# Walking combat robot, 3.5 kg class

**Who and why**
A college robotics club enters one contest each season. Two radio-controlled legged robots meet on an indoor ring with low obstacles, and the one that turns the other over wins. The club needs a walking combat robot with a powered weapon. Quantity: one a year.

**Class rules**
- At most 3.5 kg, ready to fight.
- It starts standing free in a box 250 x 350 mm on the floor and 700 mm high. It may stand on end.
- No driven wheels. All drive motors are brushed, 380 size.

**In the ring**
- Raise one edge of an equal opponent: 17 N at the weapon's tip (1.75 kg), without tipping itself over.
- Bring a fresh blow at least every 0.5 s.
- Walk at 0.8 m/s or more, turn on the spot and climb over low obstacles.
- Last a 3-minute bout on one battery charge.
- A weapon or foot that is held fast must not burn out its motor.

**Must use**
- The club's 7.2 V, 2 Ah nickel packs: 134 x 46 x 24 mm, 330 g.
- The club's 27 MHz radio, whose wire aerial must stand clear of the metal.

**Safety**
- One switch on the robot stops every drive.
- Loss of the radio signal stops every drive.

**Cost**
- Materials and bought parts: about 900 euros. Members' labour is free.

**Who makes it**
- The club's own small machine shop.
- No moulds or dies for a single robot.
- The shop can't laminate composites.

# The design

Places are (x, z) in mm: x rearward from the weapon's axis, z up from the floor.

## What a bout does to the robot

- **Lift:** 17 N at a tip 152 mm from its axis asks 17 x 0.152 = 2.6 N m.
- **Held weapon:** the current limit caps the drive at 15 N m.
- **Caught foot:** one side stalls at 1.7 N m. On one 9 mm crank throw, square to the load, that is 1.7 / 0.009 = 190 N.
- **Weight:** 3.43 kg estimated, or 34 N. Only 70 g is in hand, so mass decides many choices.

## Five choices that set the layout

| Question | Chosen | Rejected, at the brief's limits |
|---|---|---|
| Weapon | Rotor with three tips a turn: at 50 rpm, a blow every 0.4 s | An arm hinged on the body with the same 336 mm reach needs 17 x 0.336 = 5.7 N m. At the same speed, 90 degrees up and back takes 0.6 s, which is too slow |
| What carries the lift | Props under the rotor, on free discs | Booms alone put the load 380 mm ahead of the front cranks, 6.5 N m. The centre of mass also lies ahead of them, so nothing holds the tail down |
| Feet on each crank | Three at 120 degrees: the body would bob 9 x (1 - cos 60) = 4.5 mm on flat soles | Two at 180 degrees would bob 9 mm |
| Leg motors | One a side, geared to two cranks | One per crank adds 2 x 165 = 330 g |
| Plates | Aluminium 7075 | Carbon laminate is lighter, but we can't make it, and bought sheet eats into the 900 euros |

The discs stand at x = 4. A lift at the foremost tip tips the robot forward with 17 x 0.156 = 2.7 N m. Its own 34 N resists that if the centre of mass lies 79 mm or more behind the discs. I estimate about 200 mm, with motors and battery in the body.

## Turning the rotor from the body

Two gearmotors of 75:1 drive a 10 mm arm shaft through 15:60 gears, 300:1 in all. A chain in each boom carries the torque on at 1:1. With 72 links on 14 teeth the boom is 29 pitches, or 184 mm, long.

At 15 N m each chain pulls 7.5 / 0.0143 = 524 N. ANSI 25 chain breaks at about 3.5 kN. Two acetal rollers, on standoffs clamped in slots, take up its slack. The upper one is moved first: beyond 7 mm, the lower one lifts the chain into the lock pin's way.

The rotor has four identical 3 mm blades, one on each side of each boom. Three 6 mm rods join the inner pair and carry cap screws that catch an opponent's edge. With 17 N at the middle of a 187 mm rod, the stress is 17 x 187 / 4 / 21.2 = 37 MPa. At the drive's limit a rod, 138 mm from the axis, takes 15 / 0.138 = 109 N and 240 MPa; 7075-T6 yields near 500. The tips clear the floor by 162 - 152.3 = 9.7 mm.

## A crank made of bar and discs

Each crankshaft is 8 mm hexagon bar, and three acetal eccentrics slide on. This avoids machining a crank with three throws. A 29 mm eccentric leaves 1.3 mm beside the hexagon's corners.

Each foot rides on an eccentric and is guided at its knee by a 32 mm rocker. The rocker's pivot stands 40 mm from the crank, which is also the gears' centre distance, so its shaft carries the idler too.

The tread is an arc of 116 mm radius with raised toes. I estimate that it keeps the crank level within 0.9 mm, and gives 150 mm of travel a turn.

## Torque, axis by axis

| Axis | Needs | Has | What bears it |
|---|---|---|---|
| Rotor | 2.6 N m | 7.5 rated, 15 at the limit, 50 rpm | Outer arm-shaft bearing: about 0.38 kN at the limit, against a static rating near 0.8 kN |
| Two cranks on each side | About 0.3 N m before the feet slip (estimate) | 0.4 rated, 1.7 at stall, through 30:1 | Acetal teeth with all of it on one crank: 85 N / (8 x 1 x 0.39) = 27 MPa, against about 65 at yield |
| Feet, rockers, discs | Nothing | Passive | Acetal on metal; the clear discs on posts |

## Eight plates on two bars

Two cross bars have 6 mm ends that pass through reamed holes in all eight frame and boom plates. They line up the bearings, and an M4 screw clamps each stack.

The three floor bars are milled out to channels: 3 x 140 x 5.6 x 6.8 mm of aluminium is 43 g saved.

The thumb screws on the guards are the widest points, at 2 x 173 = 346 mm.

## Materials and making, for one robot

Everything we make comes from plate, bar, sheet or stock tube and profile, without dedicated dies or moulds.

| Pieces | Material | Process and what it asks |
|---|---|---|
| Blades, booms, frames | 7075-T6, 3 mm | Routed; inside corners of 1.6 mm suit a 3 mm cutter; bearing seats reamed in the same set-up |
| Feet | 7075-T6, 4 mm | Routed, eye bored |
| Shafts, hubs, rods, collars, bearing spacers, thumb screws | 7075-T6 | Turned; bearing journals ground |
| Sprockets, arm gears, leg pinions | 7075-T6 | Turned, teeth milled or hobbed, hard anodised |
| Arm pinions, knee pins | Steel C45 | Turned; pinions broached, hobbed and hardened |
| Lock pin | Silver steel, 4 mm | Cut, grooved for its rubber ring, hardened and tempered |
| Bars, standoffs, guard posts, sleeves, board spacers, hood blocks | 6061-T6 | Turned, or sawn and milled |
| Eccentrics, covers, leg gears, idlers, rockers, rollers, disc and rocker spacers, aerial post | Acetal | Turned or routed; gear teeth hobbed, hexagons broached |
| Guards, switch bracket | 5052-H32 | Laser cut; bracket bent once |
| Tray, hood | Polycarbonate, 1.5 mm | Cut flat, bent hot over a form |
| Prop discs | Polycarbonate, 3 mm | Routed |
| Soles, trims, pads, aerial tube and socket | Rubber, PVC, foam, PA6 | Cut from stock; socket turned |
| Power board | FR4 | Etched with heavy copper, soldered |

Bought: gearmotors, chains, bearings, controllers, receiver, relay, switch, thermal cut-outs, connectors and fasteners.

## 65 amps behind a small switch

The three controllers are limited to 25, 20 and 20 A, so 65 A in all. A 70 A relay on the power board carries that. The switch carries only the coil, 7.2 / 22 = 0.33 A, and opening it cuts every drive. The receiver's failsafe stops the motors when the signal is lost.

A self-resetting thermal cut-out is tied to each motor can, in series with its red lead. Leads are 4 mm2 from the battery and 1.5 mm2 to the motors. No cable crosses a joint, and there are no hoses. The aerial runs up a 360 mm nylon tube, glued into a nylon socket on an acetal post: metal ones would ring the wire just where it has to stand clear.

## From the floor outward

1. Fit the tray to the floor bars, with its electronics.
2. Fit out both inner frames on the bench and join them with the cross bars.
3. Add the arm shaft, its gears and the inner boom plates.
4. Slide on the cranks and the pre-built feet.
5. Set the inner rotor between the booms and pin it to its shaft.
6. Add sprockets, chains, discs and outer boom plates.
7. Close the sides with the outer frames; add outer blades and guards.
8. Lock the rotor with its pin, then fit battery, plugs, aerial and hood.

With an outer frame off, feet and crank gears slide out. An idler comes off once the screw that holds its shaft from inside the frame is undone too. An inner blade comes off only after the rotor shaft's pins are punched out and the shaft is drawn.

## Against the brief

| Target | Verdict |
|---|---|
| 3.5 kg | To be tested: 3.43 kg estimated. Errors in the bought units' masses could use up the 70 g, so the robot must be weighed; what the starting box asks for comes on top |
| Starting box | **Missed.** On end, with one sickle turned toward the feet's side, the body fits: 346 mm wide, about 242 deep, under 560 high. But only the rear toes touch, so it doesn't stand, and the aerial is in the way. It needs tail skids, a spring that the feet's first turn releases to tip it down, and an aerial that folds clear of rotor and metal, so that it hears that command, and then springs up. These must fit in what weighing leaves of the 70 g, or other parts be lightened, and the drop onto its feet must be tried. The lock pin holds one sickle away from the feet, which makes the robot 162 + 152 = 314 mm deep. So once the pin is drawn, the radio must turn the rotor back by 56 degrees before the start, and that must be tried too |
| No driven wheels; 380 motors | Met: the discs run free |
| 17 N at the tip | Met: 2.6 N m needed, 7.5 rated |
| No tipping | To be tested by balancing the robot |
| Blow every 0.5 s | To be tested: 0.4 s at the planned 50 rpm. It takes 40 rpm, or 40 x 300 = 12,000 rpm at the motors |
| 0.8 m/s | To be tested: 0.95 m/s estimated at 380 rpm |
| Turning on the spot | To be tested: each side has its own drive, but the discs must scrub sideways |
| Obstacles | To be tested: toes curl up 31 mm, but a sickle pointing down clears only 9.7 mm and gets there first. The driver must stop the rotor with none down, and that must be tried too |
| 3-minute bout | To be tested: walking at an estimated 10 A uses 0.5 of 2 Ah, leaving 1.5 for the weapon. A cut-out carries an arm motor's rated 6.3 A for only 85 s from cold, so the trial must also show that none opens in normal fighting |
| Held motor | To be tested: windings estimated at about 140 C at most; the motor's maker has to say what their insulation bears |
| Stop switch, signal loss | Met by the circuit; tried with the feet off the floor before each event |
| Pack and radio | Pack: met, it fits. Radio: **missed**, as the aerial stands clear in its tube but first runs along the inside of the frame. The receiver must move to the tube's foot; room for it has to be worked out, the spare wire kept clear of the metal too, and the range tested |
| 900 euros | Not costed: materials, bought parts and any work the shop must send out have to be priced before release. Aluminium plate, bar-stock cranks and two leg motors instead of four serve it |
| No moulds, dies or laminating | Met |

Saving mass has left weak spots that stay open. There is no slip clutch: a full-speed blow on a fixed obstacle can overload the gearheads, and a foot caught at speed can strip an acetal gear. Both shock torques have to be worked out against what gearheads and teeth bear; where they exceed it, that drive needs a slip clutch, and its mass must be found elsewhere. Bearing shields are the only seals. Weapon, chains and feet run open, so the switch stays off during handling. A knocked switch could still catch fingers, so a 4 mm pin of hardened silver steel locks the rotor, and with it the chains, during handling. It passes through 4.5 mm holes in both blades and both boom plates of one side, 97 mm from the rotor's axis. At 15 N m it holds 15 / 0.097 = 155 N. With all of that on the outer blade, 14.5 mm from the boom plate, the stress is 155 x 14.5 / 6.28 = 358 MPa, and the hardened steel bears over 1,000. A rubber ring near its tip keeps it in, and a 1.5 m cord draws it once hands are clear.

A carrying cradle must also cover the sickles and feet. How it holds the robot, and how it comes away without bringing hands near the feet, has to be worked out. Pin and cradle come off for the bout and add nothing to its mass.

The model that follows has the lock pin's holes, but not the pin, which is out during a bout. It doesn't have the cradle, the parts for starting on end or the receiver's new place yet. All three hold up its release: the cradle because hands are at risk, the others because the robot can't start by the rules or use your radio as you asked.

design.py (build123d, millimetres) builds the pieces and their assembly, and ends with product, the parts list, where each made piece names the folder of its shop programs. Part 1 of 3:

FILE: design.py
"""Radio-controlled walking combat robot: twelve crank-driven feet, and a rotor of four
three-sickled blades on two propped booms. It faces -x, so its left side is -y."""

import math
from collections import defaultdict

from build123d import *


def polar(radius, angle, start=(0, 0)):
    return start[0] + radius * math.cos(math.radians(angle)), start[1] + radius * math.sin(math.radians(angle))


def heading(a, b):
    return math.degrees(math.atan2(b[1] - a[1], b[0] - a[0]))


def apex(a, from_a, b, from_b, hand):
    """The point at these distances from a and b, to the left (1) or right (-1) of the line a to b."""
    span = math.dist(a, b)
    return polar(from_a, heading(a, b) + hand * math.degrees(math.acos((from_a**2 + span**2 - from_b**2) / (2 * from_a * span))), a)


# ---------------------------------------------------------------- sizes
# Places in the side view are (x, z); a size named ..._Y is a distance from the middle plane.

# Holes and fits
CLEAR, PITCH = {3: 3.4, 4: 4.5}, {3: 0.5, 4: 0.7}
PRESS, SEAT, SLIDE, RUN = 0.03, 0.01, 0.01, 0.06  # on the diameter: two tight, two loose
LEAD_IN = 0.3
END_PLAY, FLOAT = 0.1, 0.3  # at each face of what runs on a pin; between a pinned hub and its bearing
PLATE = 3
CORNER = 1.6  # inside corners of routed plates, for a 3 mm cutter
SPRING_PIN = 3  # ISO 8752

# Flanged ball bearings: bore, outside, width, flange, flange thickness, inner ring
CRANK_BEARING = (6, 13, 5, 15, 1.1, 8.2)  # F686ZZ
SHAFT_BEARING = (10, 19, 5, 21, 1, 12.9)  # F6800ZZ
CRANK_FLANGE, FLANGE = CRANK_BEARING[4], SHAFT_BEARING[4]
BALLS_W, BALLS_H, RING_GAP = 2, 1.5, 0.05
CRANK_SEAT, SHAFT_SEAT = CRANK_BEARING[1] - SEAT, SHAFT_BEARING[1] - SEAT  # N7
SHAFT_D, BOSS_D, NOSE_D, SMALL_NOSE_D = SHAFT_BEARING[0], 16, 12.5, 8  # a nose touches only the inner ring

# Rotor; the sickle is given along and across the line from the axis to its tip
ROTOR = (0, 162)
ROTOR_POSE = -101
BLADE_Y = (93.5, 146.5)
SICKLE_BACK = ((0, 20), (105, 27), (151, 3))
SICKLE_NOSE = (152.3, 0)
SICKLE_EDGE = ((149.5, -2.3), (95, 2.5), (17.3, -10))
VALLEY_R = 36
ROOT_WINDOW = ((15.5, 1), (50, 2), (94, 7.5), (42, 24.5), (12, 11.5))
LENS_BACK = ((44, 27.8), (100, 24.5), (135, 8))
LENS_FOOT = (112, 8)
SICKLE_HOLES = {(-3, 22): 7, (10, 20): 7, (19.5, 22): 4, (28, 24): 4, (97, 7.5): 4.5, (106, 6.2): 3.4, (147.5, 0.8): 2.5}
ROD_AT, ROD_D = (137.5, 4.8), 6
GRIP_Y, GRIP_LENGTH, GRIP_FLAT, GRIP_FLAT_LENGTH = 75, 5, 2.2, 8  # near each end of a rod a cap screw faces outward and catches the opponent
HUB_D, HUB_LENGTH, HUB_NOSE, HUB_BOLT_R, HUB_TURN = 28, 10.5 - FLOAT, 1, 10.5, 20
HUB_PIN_AT, HUB_PIN = 5, 26
DOWEL_D, DOWEL_LENGTH, DOWEL_ANGLE, DOWEL_PLAY = 3, 8, 60, 0.05  # two ISO 2338 dowels pass the torque from a hub to its blade

# Chain, ANSI 25
CHAIN_PITCH, CHAIN_LINKS, ROLLER_D, CHAIN_INSIDE, CHAIN_WIDE, CHAIN_HIGH = 6.35, 72, 3.3, 3.2, 7, 5.8
SPROCKET_TEETH, SPROCKET_D, SPROCKET_T, SPROCKET_LENGTH, SPROCKET_PIN_AT, SEAT_R = 14, 31.6, 2.8, 10.4, 6.6, 1.7
TOOTH_BEVEL, TOOTH_BEVEL_D = 0.8, SPROCKET_D - 6  # ANSI B29.1: both sides of a tooth taper from this diameter to its tip, and lead the links on
SPROCKET_R = CHAIN_PITCH / 2 / math.sin(math.pi / SPROCKET_TEETH)
CHAIN_RUN = (CHAIN_LINKS - SPROCKET_TEETH) / 2

# Booms and props
BOOM_LENGTH, BOOM_SLOPE = CHAIN_RUN * CHAIN_PITCH, -19
BOOM_Y, BOOM_GAP = 108, 21
BOOM_OUTER_Y, BOOM_MID_Y = BOOM_Y + PLATE + BOOM_GAP, BOOM_Y + PLATE + BOOM_GAP / 2


def on_boom(along, across):
    return polar(across, BOOM_SLOPE + 90, polar(along, BOOM_SLOPE, ROTOR))


ARM_SHAFT = on_boom(BOOM_LENGTH, 0)
CHORD_OFF, CHORD_W, BRACE_W, LUG_R, BEARING_BOSS_R, ROOT_HOLE = 14, 4.5, 3.2, 4, 15.5, 22
CHORD_START, CHORD_END, HEEL, TOE = 12, 152, on_boom(164, -CHORD_OFF), (8, 41)
UPRIGHT_W, UPRIGHT_HOLES = 7.5, ((149.3, 120), (150.2, 109), (152, 84))
HORN, LOW_TIE, HIGH_TIE = (148, 136), (153, 72), (208, 114)
TIES, TIE_D, TIE_FIT = (LOW_TIE, HIGH_TIE), 6, 0.03  # the ends of the cross bars pass through reamed holes in all eight plates
DISC, DISC_D = (4, 30), 60
PROP_LUGS = ((37, 38), (76, 49), (70, 65), (108, 79))
LOCK = on_boom(97.2, -4)  # on the circle of the blades' 4.5 mm holes: for handling, a 4 mm pin through blades and boom plates locks the rotor
GUIDES = ((95, 1), (63, -1))  # along the boom, and the chain's upper or lower run
GUIDE_OFF, GUIDE_TRAVEL, GUIDE_BOSS_R, CHAIN_ROLLER_D = 22, 13, 4.5, 9.5  # two standoffs carry rollers, and are clamped in slots to tension the chain
GUIDE_SLOTS = [(on_boom(along, run * GUIDE_OFF), on_boom(along, run * (GUIDE_OFF - GUIDE_TRAVEL))) for along, run in GUIDES]
GUIDE_LUGS, FIXED_LUGS = [start for start, _ in GUIDE_SLOTS], [HORN, *PROP_LUGS, DISC]
BOOM_LUGS = GUIDE_LUGS + FIXED_LUGS
POST_D, SLEEVE_D, SPACER_D, END_TAP = 6, 8, 9, 8

# Frame
BAY = 43
OUTER_Y = BOOM_OUTER_Y + PLATE
BAY_Y = OUTER_Y - BAY
INNER_Y = BAY_Y - PLATE
FRAME_W, NODE_R, CRANK_BOSS_R, MOTOR_BOSS_R, STEADY_BOSS_R = 6, 6, 11, 20, 9.5
BAR, BAR_TAP, BAR_END_Y = 8, 11, OUTER_Y + PLATE - 1
FLOOR_BARS = ((204, 34), (255, 34), (356, 34))  # the middle one lies under the board
BAR_POCKET, BAR_WALL = 140, 1.2  # each floor bar is milled out from behind, between its screws, to save weight
TAIL, TAIL_STUD = (367, 77), 16
GUARD_Y, GUARD_T = 167, 2
GUARD_OUTLINE = ((148, 77), (186, 43), (326, 43), (378, 77), (368, 83), (262, 82), (222, 88), (164, 88))
THUMB_POSTS, MIDDLE_POST = ((168, 80), (350, 78)), (255, 61)
THUMB_D, THUMB_H, THUMB_CHAMFER, THUMB_STUD, THUMB_RUNOUT = 11, 4, 1, 8, 1.5
TRIM_H, TRIM_WALL, TRIM_GAP = 9, 1.5, 0.1

# Gearmotors: a 380 can on a 37 mm gearhead
GEARHEAD_D, PILOT_D, MOTOR_BOLT_R, OUTPUT_D, OUTPUT_FLAT = 37, 12, 15.5, 6, 2.5
LEG_GEARHEAD, ARM_GEARHEAD, CAN_D, CAN_LENGTH, TAB_OFF, TAB = 26, 32, 28, 38, 9, 5
OUTPUT_LENGTH, OUTPUT_FLAT_LENGTH, OUTPUT_INSIDE, MOTOR_TAP = 22, 18, 8, 7
LEG_GEARHEAD_RATIO, ARM_GEARHEAD_RATIO = 15, 75
PINION_Y = INNER_Y + OUTPUT_LENGTH - OUTPUT_FLAT_LENGTH  # a pinion's D-shaped bore stops where the flat ends

# Gears, module 1
MODULE, PRESSURE_ANGLE, BACKLASH = 1, 20, 0.1
LEG_PINION_TEETH, LEG_GEAR_TEETH, LEG_FACE = 20, 40, 8
ARM_PINION_TEETH, ARM_GEAR_TEETH, ARM_FACE, ARM_SHIFT = 15, 60, 8, 0.3
PINION_BACK_D, PINION_BACK_R, PINION_HUB_D, PINION_HUB = 10, 0.8, 15, 7
PINION_BORE, PINION_FLAT = OUTPUT_D + 0.04, OUTPUT_FLAT + 0.02
SET_SCREW, SET_SCREW_LENGTH = 4, 5
ARM_GEAR_Y, ARM_GEAR_NOSE, ARM_GEAR_LENGTH, ARM_GEAR_PIN_AT = BAY_Y + FLANGE + FLOAT, 4.2, 23.7, 20.5
ARM_GEAR_HOLES, ARM_GEAR_HOLE_D, ARM_GEAR_HOLE_R = 6, 14, 17.5
LEG_GEAR_HOLES, LEG_GEAR_HOLE_D, LEG_GEAR_HOLE_R = 6, 7, 11.5
ARM_MOTOR_ANGLE = -21
ARM_MOTOR = polar(MODULE * (ARM_PINION_TEETH + ARM_GEAR_TEETH) / 2, ARM_MOTOR_ANGLE, ARM_SHAFT)
LEG_FIRST_BOLT, ARM_FIRST_BOLT = 30, ARM_MOTOR_ANGLE  # so that a key passes the gears

# Legs: eccentric, foot and rocker make a four-bar
CRANKS = ((228, 56), (340, 56))
THROW, KNEE, ROCKER, GROUND_LINK, GROUND_ANGLE = 9, 23, 32, MODULE * LEG_GEAR_TEETH, 42
PIVOTS = (polar(GROUND_LINK, GROUND_ANGLE, CRANKS[0]), polar(GROUND_LINK, 180 - GROUND_ANGLE, CRANKS[1]))
LEG_MOTOR = apex(PIVOTS[0], MODULE * (LEG_PINION_TEETH + LEG_GEAR_TEETH) / 2, PIVOTS[1], MODULE * (LEG_PINION_TEETH + LEG_GEAR_TEETH) / 2, 1)
FEET, CRANK_POSE, STRIDE = 3, 30, 150  # the stride is for one turn of the crank: 0.95 m/s at full throttle under load
FOOT_T, SOLE_T, SOLE_R, TOE_R, TOE_ANGLE, RIM, SPOKE_W, FOOT_BOSS_R = 4, 2, 116, 28, 16, 3.5, 3.5, 17.5
FOOT_DROP = CRANKS[0][1] - THROW
HEX, HEX_PLAY, HEX_LEAD_IN, STACK_PLAY = 8, 0.05, 0.9, 0.2  # the crankshaft's hexagon drives its gear and three eccentrics, which slide on
HEX_BORE, HEX_TURN = HEX + HEX_PLAY, 30  # a flat faces the throw, which leaves the thickest wall
ECCENTRIC_D, ECCENTRIC_PLAY, CHEEK_D, CHEEK_T, COVER_T = 29, 0.15, 33, 1.3, 4  # cheek and cover keep the foot upright
ECCENTRIC_HOLE, ECCENTRIC_HOLE_D = (5, 0), 12
COVER_SCREWS = [polar(9.5, hand * 100) for hand in (-1, 1)]
COVER_SCREW, COVER_SCREW_LENGTH, COVER_PILOT, COVER_CLEAR, COVER_SINK_D, COVER_SINK = 2.2, 6.5, 1.7, 2.4, 4.6, 2
COLLAR_D, COLLAR_T, COLLAR_NOSE, CRANK_FLOAT = 12, 1.1, 0.5, 0.2  # the float is at each bearing
GEAR_HUB_D, GEAR_HUB = 14, 1.5  # the hub keeps the first eccentric clear of the idler's teeth
ROCKER_T, KNEE_R, PIVOT_R, PIVOT_D = 3, 4.5, 5.5, 6
SPIGOT_D, SPIGOT, SPIGOT_FIT = 5, 2.5, 0.02  # each end of a rocker shaft stands in a reamed hole
KNEE_SHANK, KNEE_D, KNEE_HEAD_D, KNEE_HEAD_T = 3, 4, 6, 0.7
KNEE_SINK_D, KNEE_SINK = 6.4, 1  # the pin's head lies in the rocker, clear of the next foot
KNEE_LENGTH = ROCKER_T - KNEE_SINK + 2 * END_PLAY
GEAR_Y = BAY_Y + CRANK_FLANGE + CRANK_FLOAT + COLLAR_T
ECCENTRIC_Y, ECCENTRIC_T = GEAR_Y + LEG_FACE + GEAR_HUB, CHEEK_T + FOOT_T + 2 * END_PLAY
LAYER = ECCENTRIC_T + COVER_T
HEX_LENGTH, JOURNAL = LEG_FACE + GEAR_HUB + FEET * LAYER + STACK_PLAY, COLLAR_T + CRANK_FLOAT + CRANK_BEARING[2]
IDLER_HUB = GEAR_Y - BAY_Y - END_PLAY
PIVOT_COLLAR = (GEAR_Y + LEG_FACE + END_PLAY - BAY_Y, ECCENTRIC_Y + ECCENTRIC_T - END_PLAY - BAY_Y)  # it shuts the idler in against the inner frame
ROCKER_SPACER = LAYER - ROCKER_T - 2 * END_PLAY
END_SPACER = OUTER_Y - ECCENTRIC_Y - FEET * LAYER + COVER_T - ROCKER_T - 2 * END_PLAY

# Tray and what it carries
TRAY_T, TRAY_W, TRAY_X, TRAY_BEND_R = 1.5, 2 * INNER_Y - 2, (198, 362), 3
TRAY_Z = FLOOR_BARS[0][1] + BAR / 2
TRAY_TOP = TRAY_Z + TRAY_T
TRAY_WALLS = ((40, 30), (70, 46))  # angle and length of the nose and tail walls
TRAY_SCREW_Y = 75
BATTERY, BATTERY_X, BATTERY_EDGE_R = (46, 134, 24), 327, 2  # six sub-C cells
STOP_W, STOP_H, STOP_R, STOP_GAP, STOP_WINDOW = 28, 11, 1.5, 0.5, (32, 14)  # a tab is folded up from the tray at each end of the pack
STOP_Y = BATTERY[1] / 2 + STOP_GAP - STOP_R  # where its bend starts
STRAP_W, STRAP_T, STRAP_Y = 16, 1, 35
BOARD, BOARD_X, BOARD_T, BOARD_POST, BOARD_R, BOARD_HOLE_D = (84, 64), 259, 1.6, 8, 3, 3.2
BOARD_HOLES = [(u * 37.5, v * 27.5) for u in (-1, 1) for v in (-1, 1)]
BOARD_TOP = TRAY_TOP + BOARD_POST + BOARD_T
CONNECTORS = {  # length, width, socket and plug height, pitch
    "XT90": (20.9, 10.3, 18, 12, 10.9), "XT60": (15.5, 8, 16, 8, 7.2), "XT30": (10.2, 5.2, 10, 7, 5), "XH": (9.9, 5.7, 7, 3, 5), "XH2": (7.4, 5.7, 7, 3, 2.5),
}
SOCKETS = {  # place, kind and turn
    "battery": ((34.5, 0), "XT90", 90), "switch": ((24, 27.5), "XH2", 0), "arm": ((-31, 0), "XT60", 0),
    "left": ((-28, -18), "XT30", 0), "right": ((-28, 18), "XT30", 0), "radio": ((10, 27.5), "XH", 0),
}
OUTLET_AMPS = {"arm": 25, "left": 20, "right": 20}  # each controller's current limit, and the rating of its fuse
SOCKET_HOLES = {"XT90": 6, "XT60": 4.5, "XT30": 2.7}
RELAY, RELAY_AT = (26.5, 26.5, 25), (13, 0)
RELAY_PINS = {"11": ((9, 0), 5), "14": ((-9, 0), 5), "A1": ((0, 8.4), 2), "A2": ((0, -8.4), 2)}  # contact and coil: place and hole
PAD, PAD_T = (30, 24), 1
LEG_ESC, LEG_ESC_AT = (33, 27, 10), (276, 62)
ARM_ESC, ARM_ESC_AT = (40, 34, 14), (227, -62)
LEG_POSTS, LEG_OUTLETS = [(-13.5, -3), (-13.5, -9)], [(-13, 6.5)]  # minus and plus of the supply; keyed XT30 outlets for the motors
ARM_POSTS, ARM_OUTLETS = [(8, 10), (16, 10)], [(7, -8), (15, -8)]
POST_H, OUTLET_TURN = 3, -90
RECEIVER, RECEIVER_AT = (38, 26, 14), (221, 56)

# Main switch: it faces up between the right gearheads, below the top of the frame
SWITCH_HOLE, SWITCH_AT, SWITCH_DEEP = (13, 19.2), (246, 71, 91), 11  # the usual 19.2 x 13 panel cut-out
SWITCH_TABS, SWITCH_TAB = 7, 6  # from terminal to terminal; their length
BRACKET_T, BRACKET_R, BRACKET_W, BRACKET_LEGS = 1.5, 1.5, 26, (20.5, 33)
BRACKET_SCREWS = [(SWITCH_AT[0] + hand * 6, 105.5) for hand in (-1, 1)]


def on_wall(along, out):
    """A place up the tray's tail wall from its bend, and out from its outer face."""
    angle, radius = TRAY_WALLS[1][0], TRAY_BEND_R + TRAY_T
    return polar(along, angle, polar(radius + out, angle - 90, (TRAY_X[1], TRAY_Z + radius)))


# Hood: a clear sheet that laps the tail wall and bends forward over the battery
WALL_ANGLE, WALL = TRAY_WALLS[1]
HOOD_T, HOOD_R, HOOD_TOP, HOOD_SKIRT = 1.5, 10, 66, 11
HOOD_SCREW_AHEAD, HOOD_SCREW_BELOW, HOOD_SCREW_Y = 56, 5, 77  # from the ends of the bend, and from the middle
HOOD_BLOCK, HOOD_BLOCK_TAP, HOOD_NOTCH = 16, 6, 7
HOOD_NODES = (on_wall(WALL + HOOD_R - BAR / 2, -HOOD_R - HOOD_SCREW_AHEAD), on_wall(WALL - HOOD_SCREW_BELOW, -TRAY_T - BAR / 2))

# Leads
MAIN, HEAVY, LIGHT, THIN, FLAT, AERIAL = 4.2, 3.4, 2.6, 1.5, 1.3, 1  # 4, 2.5, 1.5 and 0.34 mm2, three-core servo lead, aerial wire
TIE_W, TIE_T, TIE_AT = 7.6, 1.4, 17  # a broad tie round each motor, this far from its end, holds its cut-out on the can and takes the pull off the tabs
TIE_HEAD, TIE_HEAD_ANGLE = (6, 8, 11), 110  # from the top of the can
TIED_LEAD = ((CAN_D + LIGHT) / 2 + 0.1, LIGHT / 2 + 0.1)  # above and beside the motor's axis

# A self-resetting bimetal cut-out lies under each motor's can, clear of its vent, in series with the red lead
CUTOUT, CUTOUT_AT = (4, 7.5, 18), 12  # thick, wide and long in its sleeve; from the end of the can
CUTOUT_TAB, CUTOUT_TAB_OFF = (0.5, 2, 4), 2

# Antenna
ANTENNA, ANTENNA_Y, ANTENNA_LEAN = (361, 94), 78, 32.5
ANTENNA_D, ANTENNA_BORE, ANTENNA_LENGTH, ANTENNA_BELOW = 3, 1.6, 360, 18
ANTENNA_SOCKET = (6, 3.1, 24)  # outside, bore, length
ANTENNA_POST_D, ANTENNA_HOLE, ANTENNA_TAP = 10, 6.1, 6
ANTENNA_POST = INNER_Y - ANTENNA_Y + ANTENNA_SOCKET[0] / 2 + SET_SCREW_LENGTH
HOOD_NOTCH_AHEAD = 11  # of the bend, where the antenna passes

ON_FLOOR = (Align.CENTER, Align.CENTER, Align.MIN)


# ---------------------------------------------------------------- sketches
def lattice(struts, bosses):
    """A truss plate: struts (width, point, point, ...) between round bosses {point: radius}, with routed corners."""
    with BuildSketch() as web:
        for width, *points in struts:
            for a, b in zip(points, points[1:]):
                with Locations(((a[0] + b[0]) / 2, (a[1] + b[1]) / 2)):
                    SlotCenterToCenter(math.dist(a, b), width, rotation=heading(a, b))
        for point, radius in bosses.items():
            with Locations(point):
                Circle(radius)
    return eased(web.face())


def eased(face, radius=CORNER):
    """The face with its inside corners rounded; gaps too small for the cutter stay solid."""
    windows = [w for w in face.inner_wires() if Face(w).area > 1.2 * radius * w.length / 2 + 6]
    outline = face.outer_wire().offset_2d(radius).offset_2d(-radius)
    with BuildSketch() as plate:
        add(Face(outline))
        for window in windows:
            add(Face(window.offset_2d(-radius).offset_2d(radius)), mode=Mode.SUBTRACT)
    return plate.face()


def holes(diameters):
    """A sketch of round holes {point: diameter}."""
    with BuildSketch() as circles:
        for point, d in diameters.items():
            with Locations(point):
                Circle(d / 2)
    return circles.sketch


def gear_outline(teeth, shift=0.0):
    """Involute teeth, one of them on +x."""
    pitch = MODULE * teeth / 2
    base, tip, root = pitch * math.cos(math.radians(PRESSURE_ANGLE)), pitch + MODULE * (1 + shift), pitch - MODULE * (1.25 - shift)
    involute = lambda r: math.sqrt(r * r - base * base) / base - math.acos(base / r)
    thick = MODULE * (math.pi / 2 + 2 * shift * math.tan(math.radians(PRESSURE_ANGLE))) - BACKLASH
    half = lambda r: math.degrees(thick / 2 / pitch + involute(pitch) - involute(max(r, base)))
    low, step = max(base, root), 360 / teeth
    with BuildLine() as tooth:
        for hand in (-1, 1):
            ThreePointArc(*[polar(r, hand * half(r)) for r in (low, (low + tip) / 2, tip)])
            if low > root:
                Line(polar(root, hand * half(root)), polar(low, hand * half(low)))
        ThreePointArc(polar(tip, -half(tip)), (tip, 0), polar(tip, half(tip)))
        ThreePointArc(polar(root, half(root)), polar(root, step / 2), polar(root, step - half(root)))
    return Face(Wire([edge.rotate(Axis.Z, k * step) for k in range(teeth) for edge in tooth.edges()]))


def hexagon(across_flats, turn=0):
    """A corner lies at the angle turn."""
    with BuildSketch() as section:
        RegularPolygon(across_flats / 2, 6, major_radius=False, rotation=turn)
    return section.sketch


def flatted(d, flat_at):
    """The section of a gearmotor's shaft, with its flat toward +x."""
    with BuildSketch() as section:
        Circle(d / 2)
        with Locations((flat_at, 0)):
            Rectangle(d, d, align=(Align.MIN, Align.CENTER), mode=Mode.SUBTRACT)
    return section.sketch


def sole_section(inset):
    """What lies at least this distance inside the sole's tread. The eccentric's centre is the origin, the knee on +x."""
    centre = (SOLE_R - FOOT_DROP, 0)
    toes = [polar(SOLE_R - TOE_R, 180 + hand * TOE_ANGLE, centre) for hand in (-1, 1)]
    with BuildSketch() as section:
        with BuildLine():
            joints = [polar(SOLE_R - inset, 180 + hand * TOE_ANGLE, centre) for hand in (-1, 1)]
            tips = [polar(TOE_R - inset, 180 + hand * 90, toe) for hand, toe in zip((-1, 1), toes)]
            ThreePointArc(joints[0], (inset - FOOT_DROP, 0), joints[1])
            for hand, toe, joint, tip in zip((-1, 1), toes, joints, tips):
                ThreePointArc(joint, polar(TOE_R - inset, 180 + hand * 50, toe), tip)
            Line(*tips)
        make_face()
    return section.sketch


def motor_bolts(centre, first):
    return [polar(MOTOR_BOLT_R, first + 120 * k, centre) for k in range(3)]


LEG_MOTOR_BOLTS, ARM_MOTOR_BOLTS = motor_bolts(LEG_MOTOR, LEG_FIRST_BOLT), motor_bolts(ARM_MOTOR, ARM_FIRST_BOLT)
HUB_BOLTS = [polar(HUB_BOLT_R, 120 * k) for k in range(3)]
HUB_DOWELS = [polar(HUB_BOLT_R, hand * DOWEL_ANGLE) for hand in (-1, 1)]


def turned(point, angle):
    return polar(math.hypot(*point), heading((0, 0), point) + angle)


BLADE_HOLES = {
    (0, 0): SHAFT_D,
    **{turned(p, HUB_TURN): CLEAR[3] for p in HUB_BOLTS},
    **{turned(p, HUB_TURN): DOWEL_D + DOWEL_PLAY for p in HUB_DOWELS},
    **{turned(p, 120 * k): d for p, d in {**SICKLE_HOLES, ROD_AT: CLEAR[3]}.items() for k in range(3)},
}
BOOM_HOLES = {
    ROTOR: SHAFT_SEAT, ARM_SHAFT: ROOT_HOLE, ARM_MOTOR: CRANK_SEAT, LOCK: CLEAR[4],
    **dict.fromkeys(TIES, TIE_D), **dict.fromkeys((*FIXED_LUGS, *UPRIGHT_HOLES), CLEAR[3]),
}
FRAME_HOLES = {
    ARM_SHAFT: SHAFT_SEAT, TAIL: CLEAR[3],
    **dict.fromkeys(TIES, TIE_D), **dict.fromkeys(CRANKS, CRANK_SEAT), **dict.fromkeys(PIVOTS, SPIGOT_D),
}
INNER_HOLES = {
    **FRAME_HOLES, LEG_MOTOR: PILOT_D, ARM_MOTOR: PILOT_D, **dict.fromkeys(BRACKET_SCREWS, 3),
    **dict.fromkeys(FLOOR_BARS, CLEAR[4]), **dict.fromkeys((ANTENNA, *HOOD_NODES, *LEG_MOTOR_BOLTS, *ARM_MOTOR_BOLTS), CLEAR[3]),
}
OUTER_HOLES = {**FRAME_HOLES, **dict.fromkeys((HORN, MIDDLE_POST, *THUMB_POSTS), CLEAR[3])}
GUARD_HOLES = dict.fromkeys((TAIL, MIDDLE_POST, *THUMB_POSTS), CLEAR[3])


# ---------------------------------------------------------------- rotor
def make_rotor_blade():
    with BuildSketch() as star:
        with BuildLine():
            for k in range(3):
                back, edge = ([turned(p, 120 * k) for p in arc] for arc in (SICKLE_BACK, SICKLE_EDGE))
                ThreePointArc(*back)
                ThreePointArc(back[2], turned(SICKLE_NOSE, 120 * k), edge[0])
                ThreePointArc(*edge[:2], turned(SICKLE_BACK[0], 120 * (k - 1)))
        make_face()
        fillet(star.vertices().sort_by_distance((0, 0, 0))[:3], VALLEY_R)
    with BuildSketch() as windows:
        Polygon(*ROOT_WINDOW, align=None)
        with BuildLine():
            ThreePointArc(*LENS_BACK)
            Polyline(LENS_BACK[2], LENS_FOOT, LENS_BACK[0])
        make_face()
        fillet(windows.vertices(), CORNER)
    with BuildPart() as blade:
        extrude(star.sketch, PLATE, dir=(0, 0, 1))
        for k in range(3):
            extrude(Rot(Z=120 * k) * windows.sketch, PLATE, dir=(0, 0, 1), mode=Mode.SUBTRACT)
        extrude(holes(BLADE_HOLES), PLATE, mode=Mode.SUBTRACT)
    return blade.part


def cross_hole(z, d=SPRING_PIN):
    """A drill's path along y, through the axis at this height."""
    return Solid.make_cylinder(d / 2, 100, Plane((0, -50, z), z_dir=(0, 1, 0)))


def rim_edges(part, radius):
    return [e for e in part.edges().filter_by(GeomType.CIRCLE) if abs(e.radius - radius) < 1e-4]


def make_rotor_hub():
    """The blade lies on z = 0; the nose faces the inner ring of a bearing."""
    with BuildPart() as hub:
        Cylinder(HUB_D / 2, HUB_LENGTH - HUB_NOSE, align=ON_FLOOR)
        Cylinder(NOSE_D / 2, HUB_LENGTH, align=ON_FLOOR)
        Hole(SHAFT_D / 2)
        chamfer(rim_edges(hub, HUB_D / 2) + rim_edges(hub, SHAFT_D / 2), LEAD_IN)
        with Locations(*HUB_BOLTS):
            Hole(3 / 2)
        with Locations(*HUB_DOWELS):
            Hole((DOWEL_D - PRESS) / 2)
        add(cross_hole(HUB_PIN_AT), mode=Mode.SUBTRACT)
    return hub.part


def shaft(half, pins):
    """A plain shaft about its middle, with cross holes at these distances on both sides."""
    with BuildPart() as bar:
        Cylinder((SHAFT_D - SLIDE) / 2, 2 * half)
        chamfer(bar.edges().filter_by(GeomType.CIRCLE), 2 * LEAD_IN)
        add([cross_hole(side * z) for z in pins for side in (-1, 1)], mode=Mode.SUBTRACT)
    return bar.part


SPROCKET_Y = BOOM_MID_Y - SPROCKET_T / 2
ROTOR_SHAFT_HALF = BLADE_Y[1] + PLATE + 1
ROTOR_SHAFT_PINS = (BLADE_Y[0] + PLATE + HUB_PIN_AT, SPROCKET_Y + SPROCKET_PIN_AT, BLADE_Y[1] - HUB_PIN_AT)
ARM_SHAFT_HALF = OUTER_Y + SHAFT_BEARING[2]
ARM_SHAFT_PINS = (ARM_GEAR_Y + ARM_GEAR_PIN_AT, SPROCKET_Y + SPROCKET_PIN_AT)


def make_rotor_shaft():
    return shaft(ROTOR_SHAFT_HALF, ROTOR_SHAFT_PINS)


def make_arm_shaft():
    return shaft(ARM_SHAFT_HALF, ARM_SHAFT_PINS)


def standoff(d, length, thread, depth):
    """Round bar tapped from both ends, or right through if it is short."""
    with BuildPart() as bar:
        Cylinder(d / 2, length, align=ON_FLOOR)
        chamfer(bar.edges().filter_by(GeomType.CIRCLE), LEAD_IN)
        if length < 3 * depth:
            Hole(thread / 2)
        else:
            with Locations((0, 0, depth / 2), (0, 0, length - depth / 2)):
                Cylinder(thread / 2, depth, mode=Mode.SUBTRACT)
    return bar.part


def sleeve(d, bore, length):
    with BuildPart() as tube:
        Cylinder(d / 2, length, align=ON_FLOOR)
        chamfer(tube.edges().filter_by(GeomType.CIRCLE), LEAD_IN)
        Hole(bore / 2)
    return tube.part


# outside, length, thread, depth of thread
ROTOR_ROD = (ROD_D, 2 * BLADE_Y[0], 3, END_TAP)
BOOM_STANDOFF = (POST_D, BOOM_GAP, 3, END_TAP)
TAIL_STANDOFF = (POST_D, BAY, 3, END_TAP)
GUARD_POST = (POST_D, GUARD_Y - OUTER_Y - PLATE, 3, END_TAP)
BOARD_SPACER = (POST_D, BOARD_POST, 3, END_TAP)
# outside, bore, length
BOOM_SLEEVE = (SLEEVE_D, TIE_D + 0.1, BOOM_GAP)
FRAME_SLEEVE = (SLEEVE_D, TIE_D + 0.1, BOOM_Y - BAY_Y)
SPROCKET_END_Y = SPROCKET_Y + SPROCKET_LENGTH
BEARING_SPACER = (NOSE_D, SHAFT_D + 0.05, OUTER_Y - FLANGE - FLOAT - SPROCKET_END_Y)  # the nose that keeps the arm shaft's outer bearing in its seat
DISC_BORE = POST_D + 0.1
DISC_SPACER = (SPACER_D, DISC_BORE, (BOOM_GAP - PLATE) / 2 - END_PLAY)
CHAIN_ROLLER = (CHAIN_ROLLER_D, DISC_BORE, BOOM_GAP - 4 * END_PLAY)
PIVOT_SPACER = (SPACER_D, PIVOT_D, ROCKER_SPACER)
PIVOT_END_SPACER = (SPACER_D, PIVOT_D, END_SPACER)


GRIPS = [BLADE_Y[0] + side * GRIP_Y for side in (-1, 1)]  # along a rod


def make_rotor_rod():
    """Its flats face +x, away from the rotor's axis."""
    with BuildPart() as rod:
        add(standoff(*ROTOR_ROD))
        with Locations(*[Plane.YZ.offset(GRIP_FLAT) * Pos(0, z) for z in GRIPS]):
            Box(ROD_D, GRIP_FLAT_LENGTH, ROD_D, align=ON_FLOOR, mode=Mode.SUBTRACT)
            Cylinder(3 / 2, 2 * ROD_D, mode=Mode.SUBTRACT)
    return rod.part


def sprocket_outline():
    """A roller seat lies on +x."""
    step = 360 / SPROCKET_TEETH
    seats = [polar(SPROCKET_R, k * step) for k in range(SPROCKET_TEETH)]
    with BuildSketch() as tooth:
        with Locations(seats[0]):
            Circle(CHAIN_PITCH - SEAT_R)
        with Locations(seats[1]):
            Circle(CHAIN_PITCH - SEAT_R, mode=Mode.INTERSECT)
    with BuildSketch() as wheel:
        Polygon(*seats, align=None)
        with Locations(*seats):
            Circle(SEAT_R, mode=Mode.SUBTRACT)
        with PolarLocations(0, SPROCKET_TEETH):
            add(tooth.sketch)
        Circle(SPROCKET_D / 2, mode=Mode.INTERSECT)
    return wheel.sketch


def tooth_bevel(d):
    """How far each side of a sprocket is cut back at this diameter."""
    return TOOTH_BEVEL * (d - TOOTH_BEVEL_D) / (SPROCKET_D - TOOTH_BEVEL_D)


def make_sprocket():
    blank = SPROCKET_D + 1
    with BuildPart() as sprocket:
        with BuildSketch(Plane.XZ):
            face = [(0, 0), (TOOTH_BEVEL_D / 2, 0), (blank / 2, tooth_bevel(blank))]
            Polygon(*face, *[(r, SPROCKET_T - z) for r, z in reversed(face)], align=None)
        revolve(axis=Axis.Z)
        extrude(sprocket_outline(), SPROCKET_T, dir=(0, 0, 1), mode=Mode.INTERSECT)
        Cylinder(BOSS_D / 2, SPROCKET_LENGTH, align=ON_FLOOR)
        Hole(SHAFT_D / 2)
        chamfer(rim_edges(sprocket, SHAFT_D / 2), LEAD_IN)
        add(cross_hole(SPROCKET_PIN_AT), mode=Mode.SUBTRACT)
    return sprocket.part


def make_arm_gear():
    with BuildPart() as gear:
        extrude(Plane.XY.offset(ARM_GEAR_NOSE) * gear_outline(ARM_GEAR_TEETH, -ARM_SHIFT), ARM_FACE, dir=(0, 0, 1))
        Cylinder(NOSE_D / 2, ARM_GEAR_NOSE, align=ON_FLOOR)
        with Locations((0, 0, ARM_GEAR_NOSE)):
            Cylinder(BOSS_D / 2, ARM_GEAR_LENGTH - ARM_GEAR_NOSE, align=ON_FLOOR)
        Hole(SHAFT_D / 2)
        chamfer(rim_edges(gear, SHAFT_D / 2), LEAD_IN)
        with PolarLocations(ARM_GEAR_HOLE_R, ARM_GEAR_HOLES):
            Hole(ARM_GEAR_HOLE_D / 2)
        add(cross_hole(ARM_GEAR_PIN_AT), mode=Mode.SUBTRACT)
    return gear.part


def pinion(teeth, shift, back, face, hub_d, hub):
    """A boss, the teeth and a hub, on a D-shaped bore; z = 0 goes onto the shaft first."""
    with BuildPart() as gear:
        Cylinder(PINION_BACK_D / 2, back, align=ON_FLOOR)
        extrude(Plane.XY.offset(back) * gear_outline(teeth, shift), face, dir=(0, 0, 1))
        fillet(max(rim_edges(gear, PINION_BACK_D / 2), key=lambda edge: edge.center().Z), PINION_BACK_R)
        with Locations((0, 0, back + face)):
            Cylinder(hub_d / 2, hub, align=ON_FLOOR)
        extrude(flatted(PINION_BORE, PINION_FLAT), back + face + hub, mode=Mode.SUBTRACT)
        Cone(OUTPUT_D / 2 + LEAD_IN, 0, OUTPUT_D / 2 + LEAD_IN, align=ON_FLOOR, mode=Mode.SUBTRACT)
    return gear.part


OVERHANG = 0.5  # of a pinion's teeth, on each side of its gear
ARM_TEETH_Y, ARM_PINION_FACE, LEG_PINION_FACE = ARM_GEAR_Y + ARM_GEAR_NOSE - OVERHANG, ARM_FACE + 2 * OVERHANG, LEG_FACE + 2 * OVERHANG
# teeth, shift, boss, face, diameter and length of the hub
ARM_PINION = (ARM_PINION_TEETH, ARM_SHIFT, ARM_TEETH_Y - PINION_Y, ARM_PINION_FACE, SMALL_NOSE_D, BOOM_Y - CRANK_FLANGE - FLOAT - ARM_TEETH_Y - ARM_PINION_FACE)
LEG_PINION = (LEG_PINION_TEETH, 0, GEAR_Y - OVERHANG - PINION_Y, LEG_PINION_FACE, PINION_HUB_D, PINION_HUB)
SET_SCREW_AT = LEG_PINION[2] + LEG_PINION_FACE + PINION_HUB / 2


def make_arm_pinion():
    """It lies shut in between the end of the shaft's flat and a bearing in the boom."""
    return pinion(*ARM_PINION)


# ---------------------------------------------------------------- booms and frame
def plate(outline, drilled, thickness=PLATE):
    with BuildPart() as sheet:
        extrude(outline, thickness, dir=(0, 0, 1))
        extrude(holes(drilled), thickness, mode=Mode.SUBTRACT)
    return sheet.part


def make_boom_plate():
    """Boom and prop in one."""
    struts = [
        (CHORD_W, on_boom(0, CHORD_START), on_boom(CHORD_END, CHORD_OFF)),
        (CHORD_W, on_boom(0, -CHORD_START), on_boom(30, -CHORD_OFF - 1), HEEL),
        (CHORD_W, on_boom(88, CHORD_OFF - 0.5), GUIDE_LUGS[0], on_boom(102, CHORD_OFF)),
        (CHORD_W, on_boom(56, -CHORD_OFF - 1), GUIDE_LUGS[1], on_boom(70, -CHORD_OFF - 1)),
        *[(2 * GUIDE_BOSS_R, *slot) for slot in GUIDE_SLOTS],
        (BRACE_W, on_boom(10, CHORD_START), on_boom(CHORD_END, -CHORD_OFF)),
        (BRACE_W, DISC, LOW_TIE),
        (BRACE_W, DISC, TOE, PROP_LUGS[2], HEEL),
        (BRACE_W, PROP_LUGS[0], (34, 51)),
        (BRACE_W, PROP_LUGS[1], PROP_LUGS[2], on_boom(107, -CHORD_OFF)),
        (BRACE_W, PROP_LUGS[3], (124, 64)),
        (UPRIGHT_W, HORN, LOW_TIE),
        (CHORD_W, HORN, HIGH_TIE, ARM_SHAFT),
        (CHORD_W, HIGH_TIE, ARM_MOTOR, ARM_SHAFT),
        (CHORD_W, on_boom(CHORD_END, CHORD_OFF), on_boom(BOOM_LENGTH - 6, 10)),
        (CHORD_W, HEEL, on_boom(BOOM_LENGTH - 3, -10)),
    ]
    bosses = {
        **dict.fromkeys((*PROP_LUGS, LOCK), LUG_R), **dict.fromkeys((ROTOR, ARM_SHAFT), BEARING_BOSS_R), **dict.fromkeys(TIES, NODE_R),
        DISC: 7, HORN: 5, ARM_MOTOR: STEADY_BOSS_R,  # the last holds a bearing for the free end of the arm pinion's shaft
    }
    with BuildSketch() as slots:
        for a, b in GUIDE_SLOTS:
            SlotCenterPoint(((a[0] + b[0]) / 2, (a[1] + b[1]) / 2), a, CLEAR[3])
    with BuildPart() as boom:
        add(plate(lattice(struts, bosses), BOOM_HOLES))
        extrude(slots.sketch, PLATE, dir=(0, 0, 1), mode=Mode.SUBTRACT)
    return boom.part


def make_prop_disc():
    with BuildPart() as disc:
        Cylinder(DISC_D / 2, PLATE, align=ON_FLOOR)
        Hole(DISC_BORE / 2)
    return disc.part


FRAME_BOSSES = {ARM_SHAFT: BEARING_BOSS_R, **dict.fromkeys(CRANKS, CRANK_BOSS_R), **dict.fromkeys((LOW_TIE, HIGH_TIE, TAIL, *PIVOTS), NODE_R)}


def make_inner_frame():
    keel = (LEG_MOTOR[0], CRANKS[0][1])
    struts = [
        (FRAME_W, LOW_TIE, ARM_SHAFT, HIGH_TIE, LEG_MOTOR, HOOD_NODES[0], ANTENNA, HOOD_NODES[1], TAIL, FLOOR_BARS[2], CRANKS[1], CRANKS[0], FLOOR_BARS[0], LOW_TIE),
        (FRAME_W, LOW_TIE, ARM_MOTOR, CRANKS[0], PIVOTS[0], keel, PIVOTS[1], CRANKS[1], TAIL),
        (FRAME_W, HIGH_TIE, ARM_MOTOR, PIVOTS[0], LEG_MOTOR, PIVOTS[1], HOOD_NODES[0]),
        (FRAME_W, CRANKS[0], FLOOR_BARS[1], keel),
        (3 * FRAME_W, ARM_SHAFT, ARM_MOTOR),
    ]
    bosses = {
        **FRAME_BOSSES, LEG_MOTOR: MOTOR_BOSS_R, ARM_MOTOR: MOTOR_BOSS_R,
        **dict.fromkeys((ANTENNA, *FLOOR_BARS), NODE_R), **dict.fromkeys((*HOOD_NODES, *BRACKET_SCREWS), NODE_R - 1),
    }
    return plate(lattice(struts, bosses), INNER_HOLES)


def make_outer_frame():
    struts = [
        (FRAME_W - 1, HORN, HIGH_TIE, PIVOTS[0], PIVOTS[1], THUMB_POSTS[1], TAIL, CRANKS[1], CRANKS[0], FLOOR_BARS[0], LOW_TIE, HORN),
        (FRAME_W - 1, LOW_TIE, THUMB_POSTS[0], ARM_SHAFT, HIGH_TIE, CRANKS[0], MIDDLE_POST, PIVOTS[1], CRANKS[1]),
        (FRAME_W - 1, ARM_SHAFT, CRANKS[0], PIVOTS[0]),
        (3 * FRAME_W, (159, 105), ARM_SHAFT),
    ]
    bosses = {**FRAME_BOSSES, **dict.fromkeys((HORN, MIDDLE_POST, *THUMB_POSTS), NODE_R - 1)}
    return plate(lattice(struts, bosses), OUTER_HOLES)


def make_side_guard():
    with BuildSketch() as outline:
        Polygon(*GUARD_OUTLINE, align=None)
        fillet(outline.vertices(), 3)
    return plate(outline.sketch, GUARD_HOLES, GUARD_T)


TRIM_LENGTH = GUARD_OUTLINE[2][0] - GUARD_OUTLINE[1][0]


def trim_section():
    """A U over the guard's lower edge, which lies on y = 0."""
    half, slot = GUARD_T / 2 + TRIM_GAP + TRIM_WALL, GUARD_T / 2 + TRIM_GAP
    top, nick = TRIM_H - TRIM_WALL, TRIM_WALL / 2
    right = [(half - nick, -TRIM_WALL), (half, nick - TRIM_WALL), (half, top - nick), (half - nick, top), (slot, top), (slot, 0)]
    return right + [(-x, y) for x, y in reversed(right)]


def make_edge_trim():
    with BuildPart() as trim:
        with BuildSketch():
            Polygon(*trim_section(), align=None)
        extrude(amount=TRIM_LENGTH)
    return trim.part


def make_thumb_screw():
    with BuildPart() as screw:
        Cylinder(THUMB_D / 2, THUMB_H, align=ON_FLOOR)
        chamfer(screw.edges().sort_by(Axis.Z)[-1], THUMB_CHAMFER)
        with Locations((0, 0, -THUMB_STUD)):
            Cylinder(3 / 2, THUMB_STUD, align=ON_FLOOR)
        chamfer(screw.edges().sort_by(Axis.Z)[0], LEAD_IN)
    return screw.part


def make_floor_bar():
    """Along z about its middle; the tray lies on its +y face."""
    with BuildPart() as bar:
        Box(BAR, BAR, 2 * INNER_Y)
        with BuildSketch(Plane.YZ.offset(BAR / 2)):
            SlotOverall(BAR_POCKET, BAR - 2 * BAR_WALL, rotation=90)
        extrude(amount=BAR_WALL - BAR, mode=Mode.SUBTRACT)
        with Locations(*[(0, 0, side * (INNER_Y - END_TAP / 2)) for side in (-1, 1)]):
            Cylinder(4 / 2, END_TAP, mode=Mode.SUBTRACT)
        add([cross_hole(side * TRAY_SCREW_Y, 3) for side in (-1, 1)], mode=Mode.SUBTRACT)
    return bar.part


def make_boom_standoff():
    return standoff(*BOOM_STANDOFF)


def make_cross_bar():
    """Along z about its middle. Its shoulders space the inner frames, and its ends line up all the plates."""
    with BuildPart() as bar:
        Cylinder((TIE_D - TIE_FIT) / 2, 2 * BAR_END_Y)
        chamfer(bar.edges().filter_by(GeomType.CIRCLE), LEAD_IN)
        Cylinder(BAR / 2, 2 * INNER_Y)
        with Locations(*[(0, 0, side * (BAR_END_Y - BAR_TAP / 2)) for side in (-1, 1)]):
            Cylinder(4 / 2, BAR_TAP, mode=Mode.SUBTRACT)
    return bar.part


def make_tail_standoff():
    return standoff(*TAIL_STANDOFF)


def make_guard_post():
    return standoff(*GUARD_POST)


def make_boom_sleeve():
    return sleeve(*BOOM_SLEEVE)


def make_frame_sleeve():
    return sleeve(*FRAME_SLEEVE)


def make_bearing_spacer():
    return sleeve(*BEARING_SPACER)


def make_disc_spacer():
    return sleeve(*DISC_SPACER)


def make_chain_roller():
    return sleeve(*CHAIN_ROLLER)


# ---------------------------------------------------------------- legs
FOOT_HOLES = {(0, 0): ECCENTRIC_D + ECCENTRIC_PLAY, (KNEE, 0): KNEE_SHANK}
ROCKER_HOLES = {(0, 0): PIVOT_D, (ROCKER, 0): KNEE_D}


def make_foot():
    rim_top = sole_section(SOLE_T).bounding_box().max
    with BuildSketch() as web:
        add(sole_section(SOLE_T))
        add(sole_section(SOLE_T + RIM), mode=Mode.SUBTRACT)
        for hand in (-1, 1):
            toe = (rim_top.X, hand * (rim_top.Y - RIM / 2))
            for end in (toe, (SOLE_T + RIM + 0.5 - FOOT_DROP, hand * 17)):
                with Locations((end[0] / 2, end[1] / 2)):
                    SlotCenterToCenter(math.hypot(*end), SPOKE_W, rotation=heading((0, 0), end))
        Circle(FOOT_BOSS_R)
        Polygon((0, -FOOT_BOSS_R + 2), (KNEE, 1 - KNEE_R), (KNEE, KNEE_R - 1), (0, FOOT_BOSS_R - 2), align=None)
        with Locations((KNEE, 0)):
            Circle(KNEE_R)
    return plate(eased(web.face()), FOOT_HOLES, FOOT_T)


def make_sole():
    with BuildPart() as sole:
        extrude(sole_section(0), FOOT_T, dir=(0, 0, 1))
        extrude(sole_section(SOLE_T), FOOT_T, dir=(0, 0, 1), mode=Mode.SUBTRACT)
    return sole.part


def make_rocker():
    with BuildPart() as rocker:
        add(plate(lattice([(FRAME_W, (0, 0), (ROCKER, 0))], {(0, 0): PIVOT_R, (ROCKER, 0): KNEE_R}), ROCKER_HOLES, ROCKER_T))
        with Locations((ROCKER, 0, ROCKER_T - KNEE_SINK)):
            Cylinder(KNEE_SINK_D / 2, KNEE_SINK, align=ON_FLOOR, mode=Mode.SUBTRACT)
    return rocker.part


def make_knee_pin():
    """Its shank is pressed into the foot, whose face is z = 0."""
    with BuildPart() as pin:
        Cylinder((KNEE_D - RUN) / 2, KNEE_LENGTH, align=ON_FLOOR)
        with Locations((0, 0, KNEE_LENGTH)):
            Cylinder(KNEE_HEAD_D / 2, KNEE_HEAD_T, align=ON_FLOOR)
        with Locations((0, 0, -FOOT_T)):
            Cylinder((KNEE_SHANK + PRESS) / 2, FOOT_T, align=ON_FLOOR)
        chamfer(pin.edges().sort_by(Axis.Z)[0], LEAD_IN)
    return pin.part


def make_crankshaft():
    """Hexagon bar from z = 0, with a lead-in on its corners and a journal on each end."""
    with BuildPart() as bar:
        Cylinder(HEX / 2 + 1, HEX_LENGTH, align=ON_FLOOR)
        chamfer(bar.edges().filter_by(GeomType.CIRCLE), HEX_LEAD_IN)
        extrude(hexagon(HEX), HEX_LENGTH, mode=Mode.INTERSECT)
        with Locations((0, 0, -JOURNAL)):
            Cylinder((CRANK_BEARING[0] - SLIDE) / 2, HEX_LENGTH + 2 * JOURNAL, align=ON_FLOOR)
        chamfer(bar.edges().group_by(Axis.Z)[0] + bar.edges().group_by(Axis.Z)[-1], LEAD_IN)
    return bar.part


def make_crank_collar():
    """It lies on the end of the hexagon at z = 0, and its nose faces the bearing."""
    with BuildPart() as collar:
        Cylinder(COLLAR_D / 2, COLLAR_T - COLLAR_NOSE, align=ON_FLOOR)
        Cylinder(SMALL_NOSE_D / 2, COLLAR_T, align=ON_FLOOR)
        Hole((CRANK_BEARING[0] + HEX_PLAY) / 2)
    return collar.part


def make_eccentric():
    """About the foot's centre, with its cheek on z = 0; the crankshaft passes on -x."""
    with BuildPart() as sheave:
        Cylinder(ECCENTRIC_D / 2, ECCENTRIC_T, align=ON_FLOOR)
        chamfer(sheave.edges().sort_by(Axis.Z)[-1], LEAD_IN)
        Cylinder(CHEEK_D / 2, CHEEK_T, align=ON_FLOOR)
        extrude(Pos(-THROW, 0) * hexagon(HEX_BORE, HEX_TURN), ECCENTRIC_T, mode=Mode.SUBTRACT)
        extrude(holes({ECCENTRIC_HOLE: ECCENTRIC_HOLE_D, **dict.fromkeys(COVER_SCREWS, COVER_PILOT)}), ECCENTRIC_T, mode=Mode.SUBTRACT)
    return sheave.part


def make_eccentric_cover():
    with BuildPart() as cover:
        Cylinder(CHEEK_D / 2, COVER_T, align=ON_FLOOR)
        extrude(Pos(-THROW, 0) * hexagon(HEX_BORE, HEX_TURN), COVER_T, mode=Mode.SUBTRACT)
        with Locations(ECCENTRIC_HOLE):
            Hole(ECCENTRIC_HOLE_D / 2)
        with Locations(*[(*at, COVER_T) for at in COVER_SCREWS]):
            CounterBoreHole(COVER_CLEAR / 2, COVER_SINK_D / 2, COVER_SINK)
    return cover.part


def leg_wheel(hub_d, hub):
    """Teeth from z = 0, with a hub above them."""
    with BuildPart() as gear:
        extrude(gear_outline(LEG_GEAR_TEETH), LEG_FACE, dir=(0, 0, 1))
        Cylinder(hub_d / 2, LEG_FACE + hub, align=ON_FLOOR)
        with PolarLocations(LEG_GEAR_HOLE_R, LEG_GEAR_HOLES):
            Hole(LEG_GEAR_HOLE_D / 2)
    return gear.part


def make_crank_gear():
    with BuildPart() as gear:
        add(leg_wheel(GEAR_HUB_D, GEAR_HUB))
        extrude(hexagon(HEX_BORE, HEX_TURN), LEG_FACE + GEAR_HUB, mode=Mode.SUBTRACT)
    return gear.part

def make_idler():
    with BuildPart() as gear:
        add(leg_wheel(2 * PIVOT_R, IDLER_HUB))
        Hole(PIVOT_D / 2)
    return gear.part


def make_leg_pinion():
    """A set screw on the flat keeps it on its shaft."""
    with BuildPart() as gear:
        add(pinion(*LEG_PINION))
        with Locations(Plane.YZ * Pos(0, SET_SCREW_AT)):
            Cylinder(SET_SCREW / 2, PINION_HUB_D, align=ON_FLOOR, mode=Mode.SUBTRACT)
    return gear.part


def make_rocker_shaft():
    """Its shoulders lie on the frames, at z = 0 and across the bay."""
    with BuildPart() as bar:
        with Locations((0, 0, -SPIGOT)):
            Cylinder((SPIGOT_D - SPIGOT_FIT) / 2, BAY + 2 * SPIGOT, align=ON_FLOOR)
        chamfer(bar.edges().filter_by(GeomType.CIRCLE), LEAD_IN)
        Cylinder((PIVOT_D - RUN) / 2, BAY, align=ON_FLOOR)
        with Locations((0, 0, PIVOT_COLLAR[0])):
            Cylinder(SPACER_D / 2, PIVOT_COLLAR[1] - PIVOT_COLLAR[0], align=ON_FLOOR)
        with Locations((0, 0, END_TAP / 2 - SPIGOT), (0, 0, BAY + SPIGOT - END_TAP / 2)):
            Cylinder(3 / 2, END_TAP, mode=Mode.SUBTRACT)
    return bar.part


def make_rocker_spacer():
    return sleeve(*PIVOT_SPACER)


def make_end_spacer():
    return sleeve(*PIVOT_END_SPACER)


# ---------------------------------------------------------------- tray, hood and antenna
TRAY_HOLES = dict.fromkeys([(x, side * TRAY_SCREW_Y) for x, _ in FLOOR_BARS for side in (-1, 1)] + [(BOARD_X + u, v) for u, v in BOARD_HOLES], CLEAR[3])
STRAP_SLOTS = [(BATTERY_X + end * (BATTERY[0] / 2 + STRAP_T), side * STRAP_Y) for end in (-1, 1) for side in (-1, 1)]
STRAP_SLOT = (2 * STRAP_T, STRAP_W + 1)


def wall_place(along, out, y, angle):
    """A place on the tail wall or the hood, with its z at this angle of the side view."""
    (x, z), (ux, uz), (vx, vz) = on_wall(along, out), polar(1, angle - 90), polar(1, angle)
    return Location(Plane((x, y, z), x_dir=(ux, 0, uz), z_dir=(vx, 0, vz)))


def folded(leg, other_leg, radius, thickness):
    """The section of a right-angled bend, with its outer corner at the origin and its legs along +x and +y."""
    with BuildSketch() as angle:
        Polygon((0, 0), (leg, 0), (leg, thickness), (thickness, thickness), (thickness, other_leg), (0, other_leg), align=None)
        fillet(angle.vertices().sort_by_distance((0, 0, 0))[0], radius + thickness)
        fillet(angle.vertices().sort_by_distance((thickness, thickness, 0))[0], radius)
    return angle.sketch


def make_tray():
    with BuildPart() as tray:
        with BuildSketch(Plane.XZ):
            with BuildLine():
                for hand, x, (angle, length) in zip((-1, 1), TRAY_X, TRAY_WALLS):
                    centre, rims = (x, TRAY_BEND_R + TRAY_T), []
                    for r in (TRAY_BEND_R, TRAY_BEND_R + TRAY_T):
                        bend = [polar(r, hand * angle * k / 2 - 90, centre) for k in range(3)]
                        rims.append(polar(length, 90 - hand * (90 - angle), bend[2]))
                        ThreePointArc(*bend)
                        Line(bend[2], rims[-1])
                    Line(*rims)
                for z in (0, TRAY_T):
                    Line((TRAY_X[0], z), (TRAY_X[1], z))
            make_face()
        extrude(amount=TRAY_W / 2, both=True)
        extrude(holes(TRAY_HOLES), TRAY_T, mode=Mode.SUBTRACT)
        with Locations(*STRAP_SLOTS):
            Box(*STRAP_SLOT, TRAY_T, align=ON_FLOOR, mode=Mode.SUBTRACT)
        with Locations(*[Pos(0, 0, -TRAY_Z) * wall_place(WALL - HOOD_SCREW_BELOW, 0, side * HOOD_SCREW_Y, WALL_ANGLE - 90) for side in (-1, 1)]):
            Cylinder(CLEAR[3] / 2, 3 * TRAY_T, mode=Mode.SUBTRACT)
        for side in (-1, 1):
            with Locations((BATTERY_X, side * (STOP_Y + STOP_WINDOW[1] / 2))):
                Box(*STOP_WINDOW, TRAY_T, align=ON_FLOOR, mode=Mode.SUBTRACT)
            corner = Plane((BATTERY_X, side * (STOP_Y + STOP_R + TRAY_T), 0), x_dir=(0, -side, 0), z_dir=(-side, 0, 0))
            extrude(corner * folded(STOP_R + 2 * TRAY_T, STOP_H, STOP_R, TRAY_T), STOP_W / 2, both=True)
    return tray.part


def make_hood():
    """The top lies on z = 0 and runs toward -x from the bend; the skirt hangs on +x."""
    outside = HOOD_R + HOOD_T
    with BuildPart() as hood:
        corner = Plane((outside, 0, HOOD_T), x_dir=(-1, 0, 0), z_dir=(0, -1, 0))
        extrude(corner * folded(HOOD_TOP + outside, HOOD_SKIRT + outside, HOOD_R, HOOD_T), TRAY_W / 2, both=True)
        extrude(hood_openings(), HOOD_T, dir=(0, 0, 1), mode=Mode.SUBTRACT)
        with Locations(*[Plane((HOOD_R, side * HOOD_SCREW_Y, -HOOD_R - HOOD_SCREW_BELOW), z_dir=(1, 0, 0)) for side in (-1, 1)]):
            Cylinder(CLEAR[3] / 2, HOOD_T, align=ON_FLOOR, mode=Mode.SUBTRACT)
    return hood.part


def hood_openings():
    """Two screw holes in the top, and a notch that lets the hood come off past the antenna."""
    with BuildSketch() as openings:
        add(holes({(-HOOD_SCREW_AHEAD, side * HOOD_SCREW_Y): CLEAR[3] for side in (-1, 1)}))
        SlotCenterPoint((-HOOD_NOTCH_AHEAD, -TRAY_W / 2), (-HOOD_NOTCH_AHEAD, -ANTENNA_Y), HOOD_NOTCH)
    return openings.sketch


def make_hood_block():
    """Its end lies on the frame at z = 0."""
    with BuildPart() as block:
        Box(BAR, BAR, HOOD_BLOCK, align=ON_FLOOR)
        Cylinder(3 / 2, HOOD_BLOCK_TAP, align=ON_FLOOR, mode=Mode.SUBTRACT)
        add(cross_hole(INNER_Y - HOOD_SCREW_Y, 3), mode=Mode.SUBTRACT)
    return block.part


def socket_pins(name):
    """Minus and plus of one of the board's sockets."""
    at, kind, turn = SOCKETS[name]
    return [polar(hand * CONNECTORS[kind][4] / 2, turn, at) for hand in (-1, 1)]


def make_power_board():
    with BuildPart() as board:
        with BuildSketch():
            RectangleRounded(*BOARD, BOARD_R)
        extrude(amount=BOARD_T)
        with Locations(*BOARD_HOLES):
            Hole(BOARD_HOLE_D / 2)
        extrude(holes({at: SOCKET_HOLES[kind] for name, (_, kind, _) in SOCKETS.items() if kind in SOCKET_HOLES for at in socket_pins(name)}), BOARD_T, mode=Mode.SUBTRACT)
        extrude(Pos(*RELAY_AT) * holes(dict(RELAY_PINS.values())), BOARD_T, mode=Mode.SUBTRACT)
    return board.part


def make_board_spacer():
    return standoff(*BOARD_SPACER)


def make_foam_pad():
    with BuildPart() as pad:
        with BuildSketch():
            RectangleRounded(*PAD, 2)
        extrude(amount=PAD_T)
    return pad.part


BRACKET_Z = SWITCH_AT[2] - BRACKET_T
BRACKET_HOLES = {(x - SWITCH_AT[0], z - BRACKET_Z): CLEAR[3] for x, z in BRACKET_SCREWS}
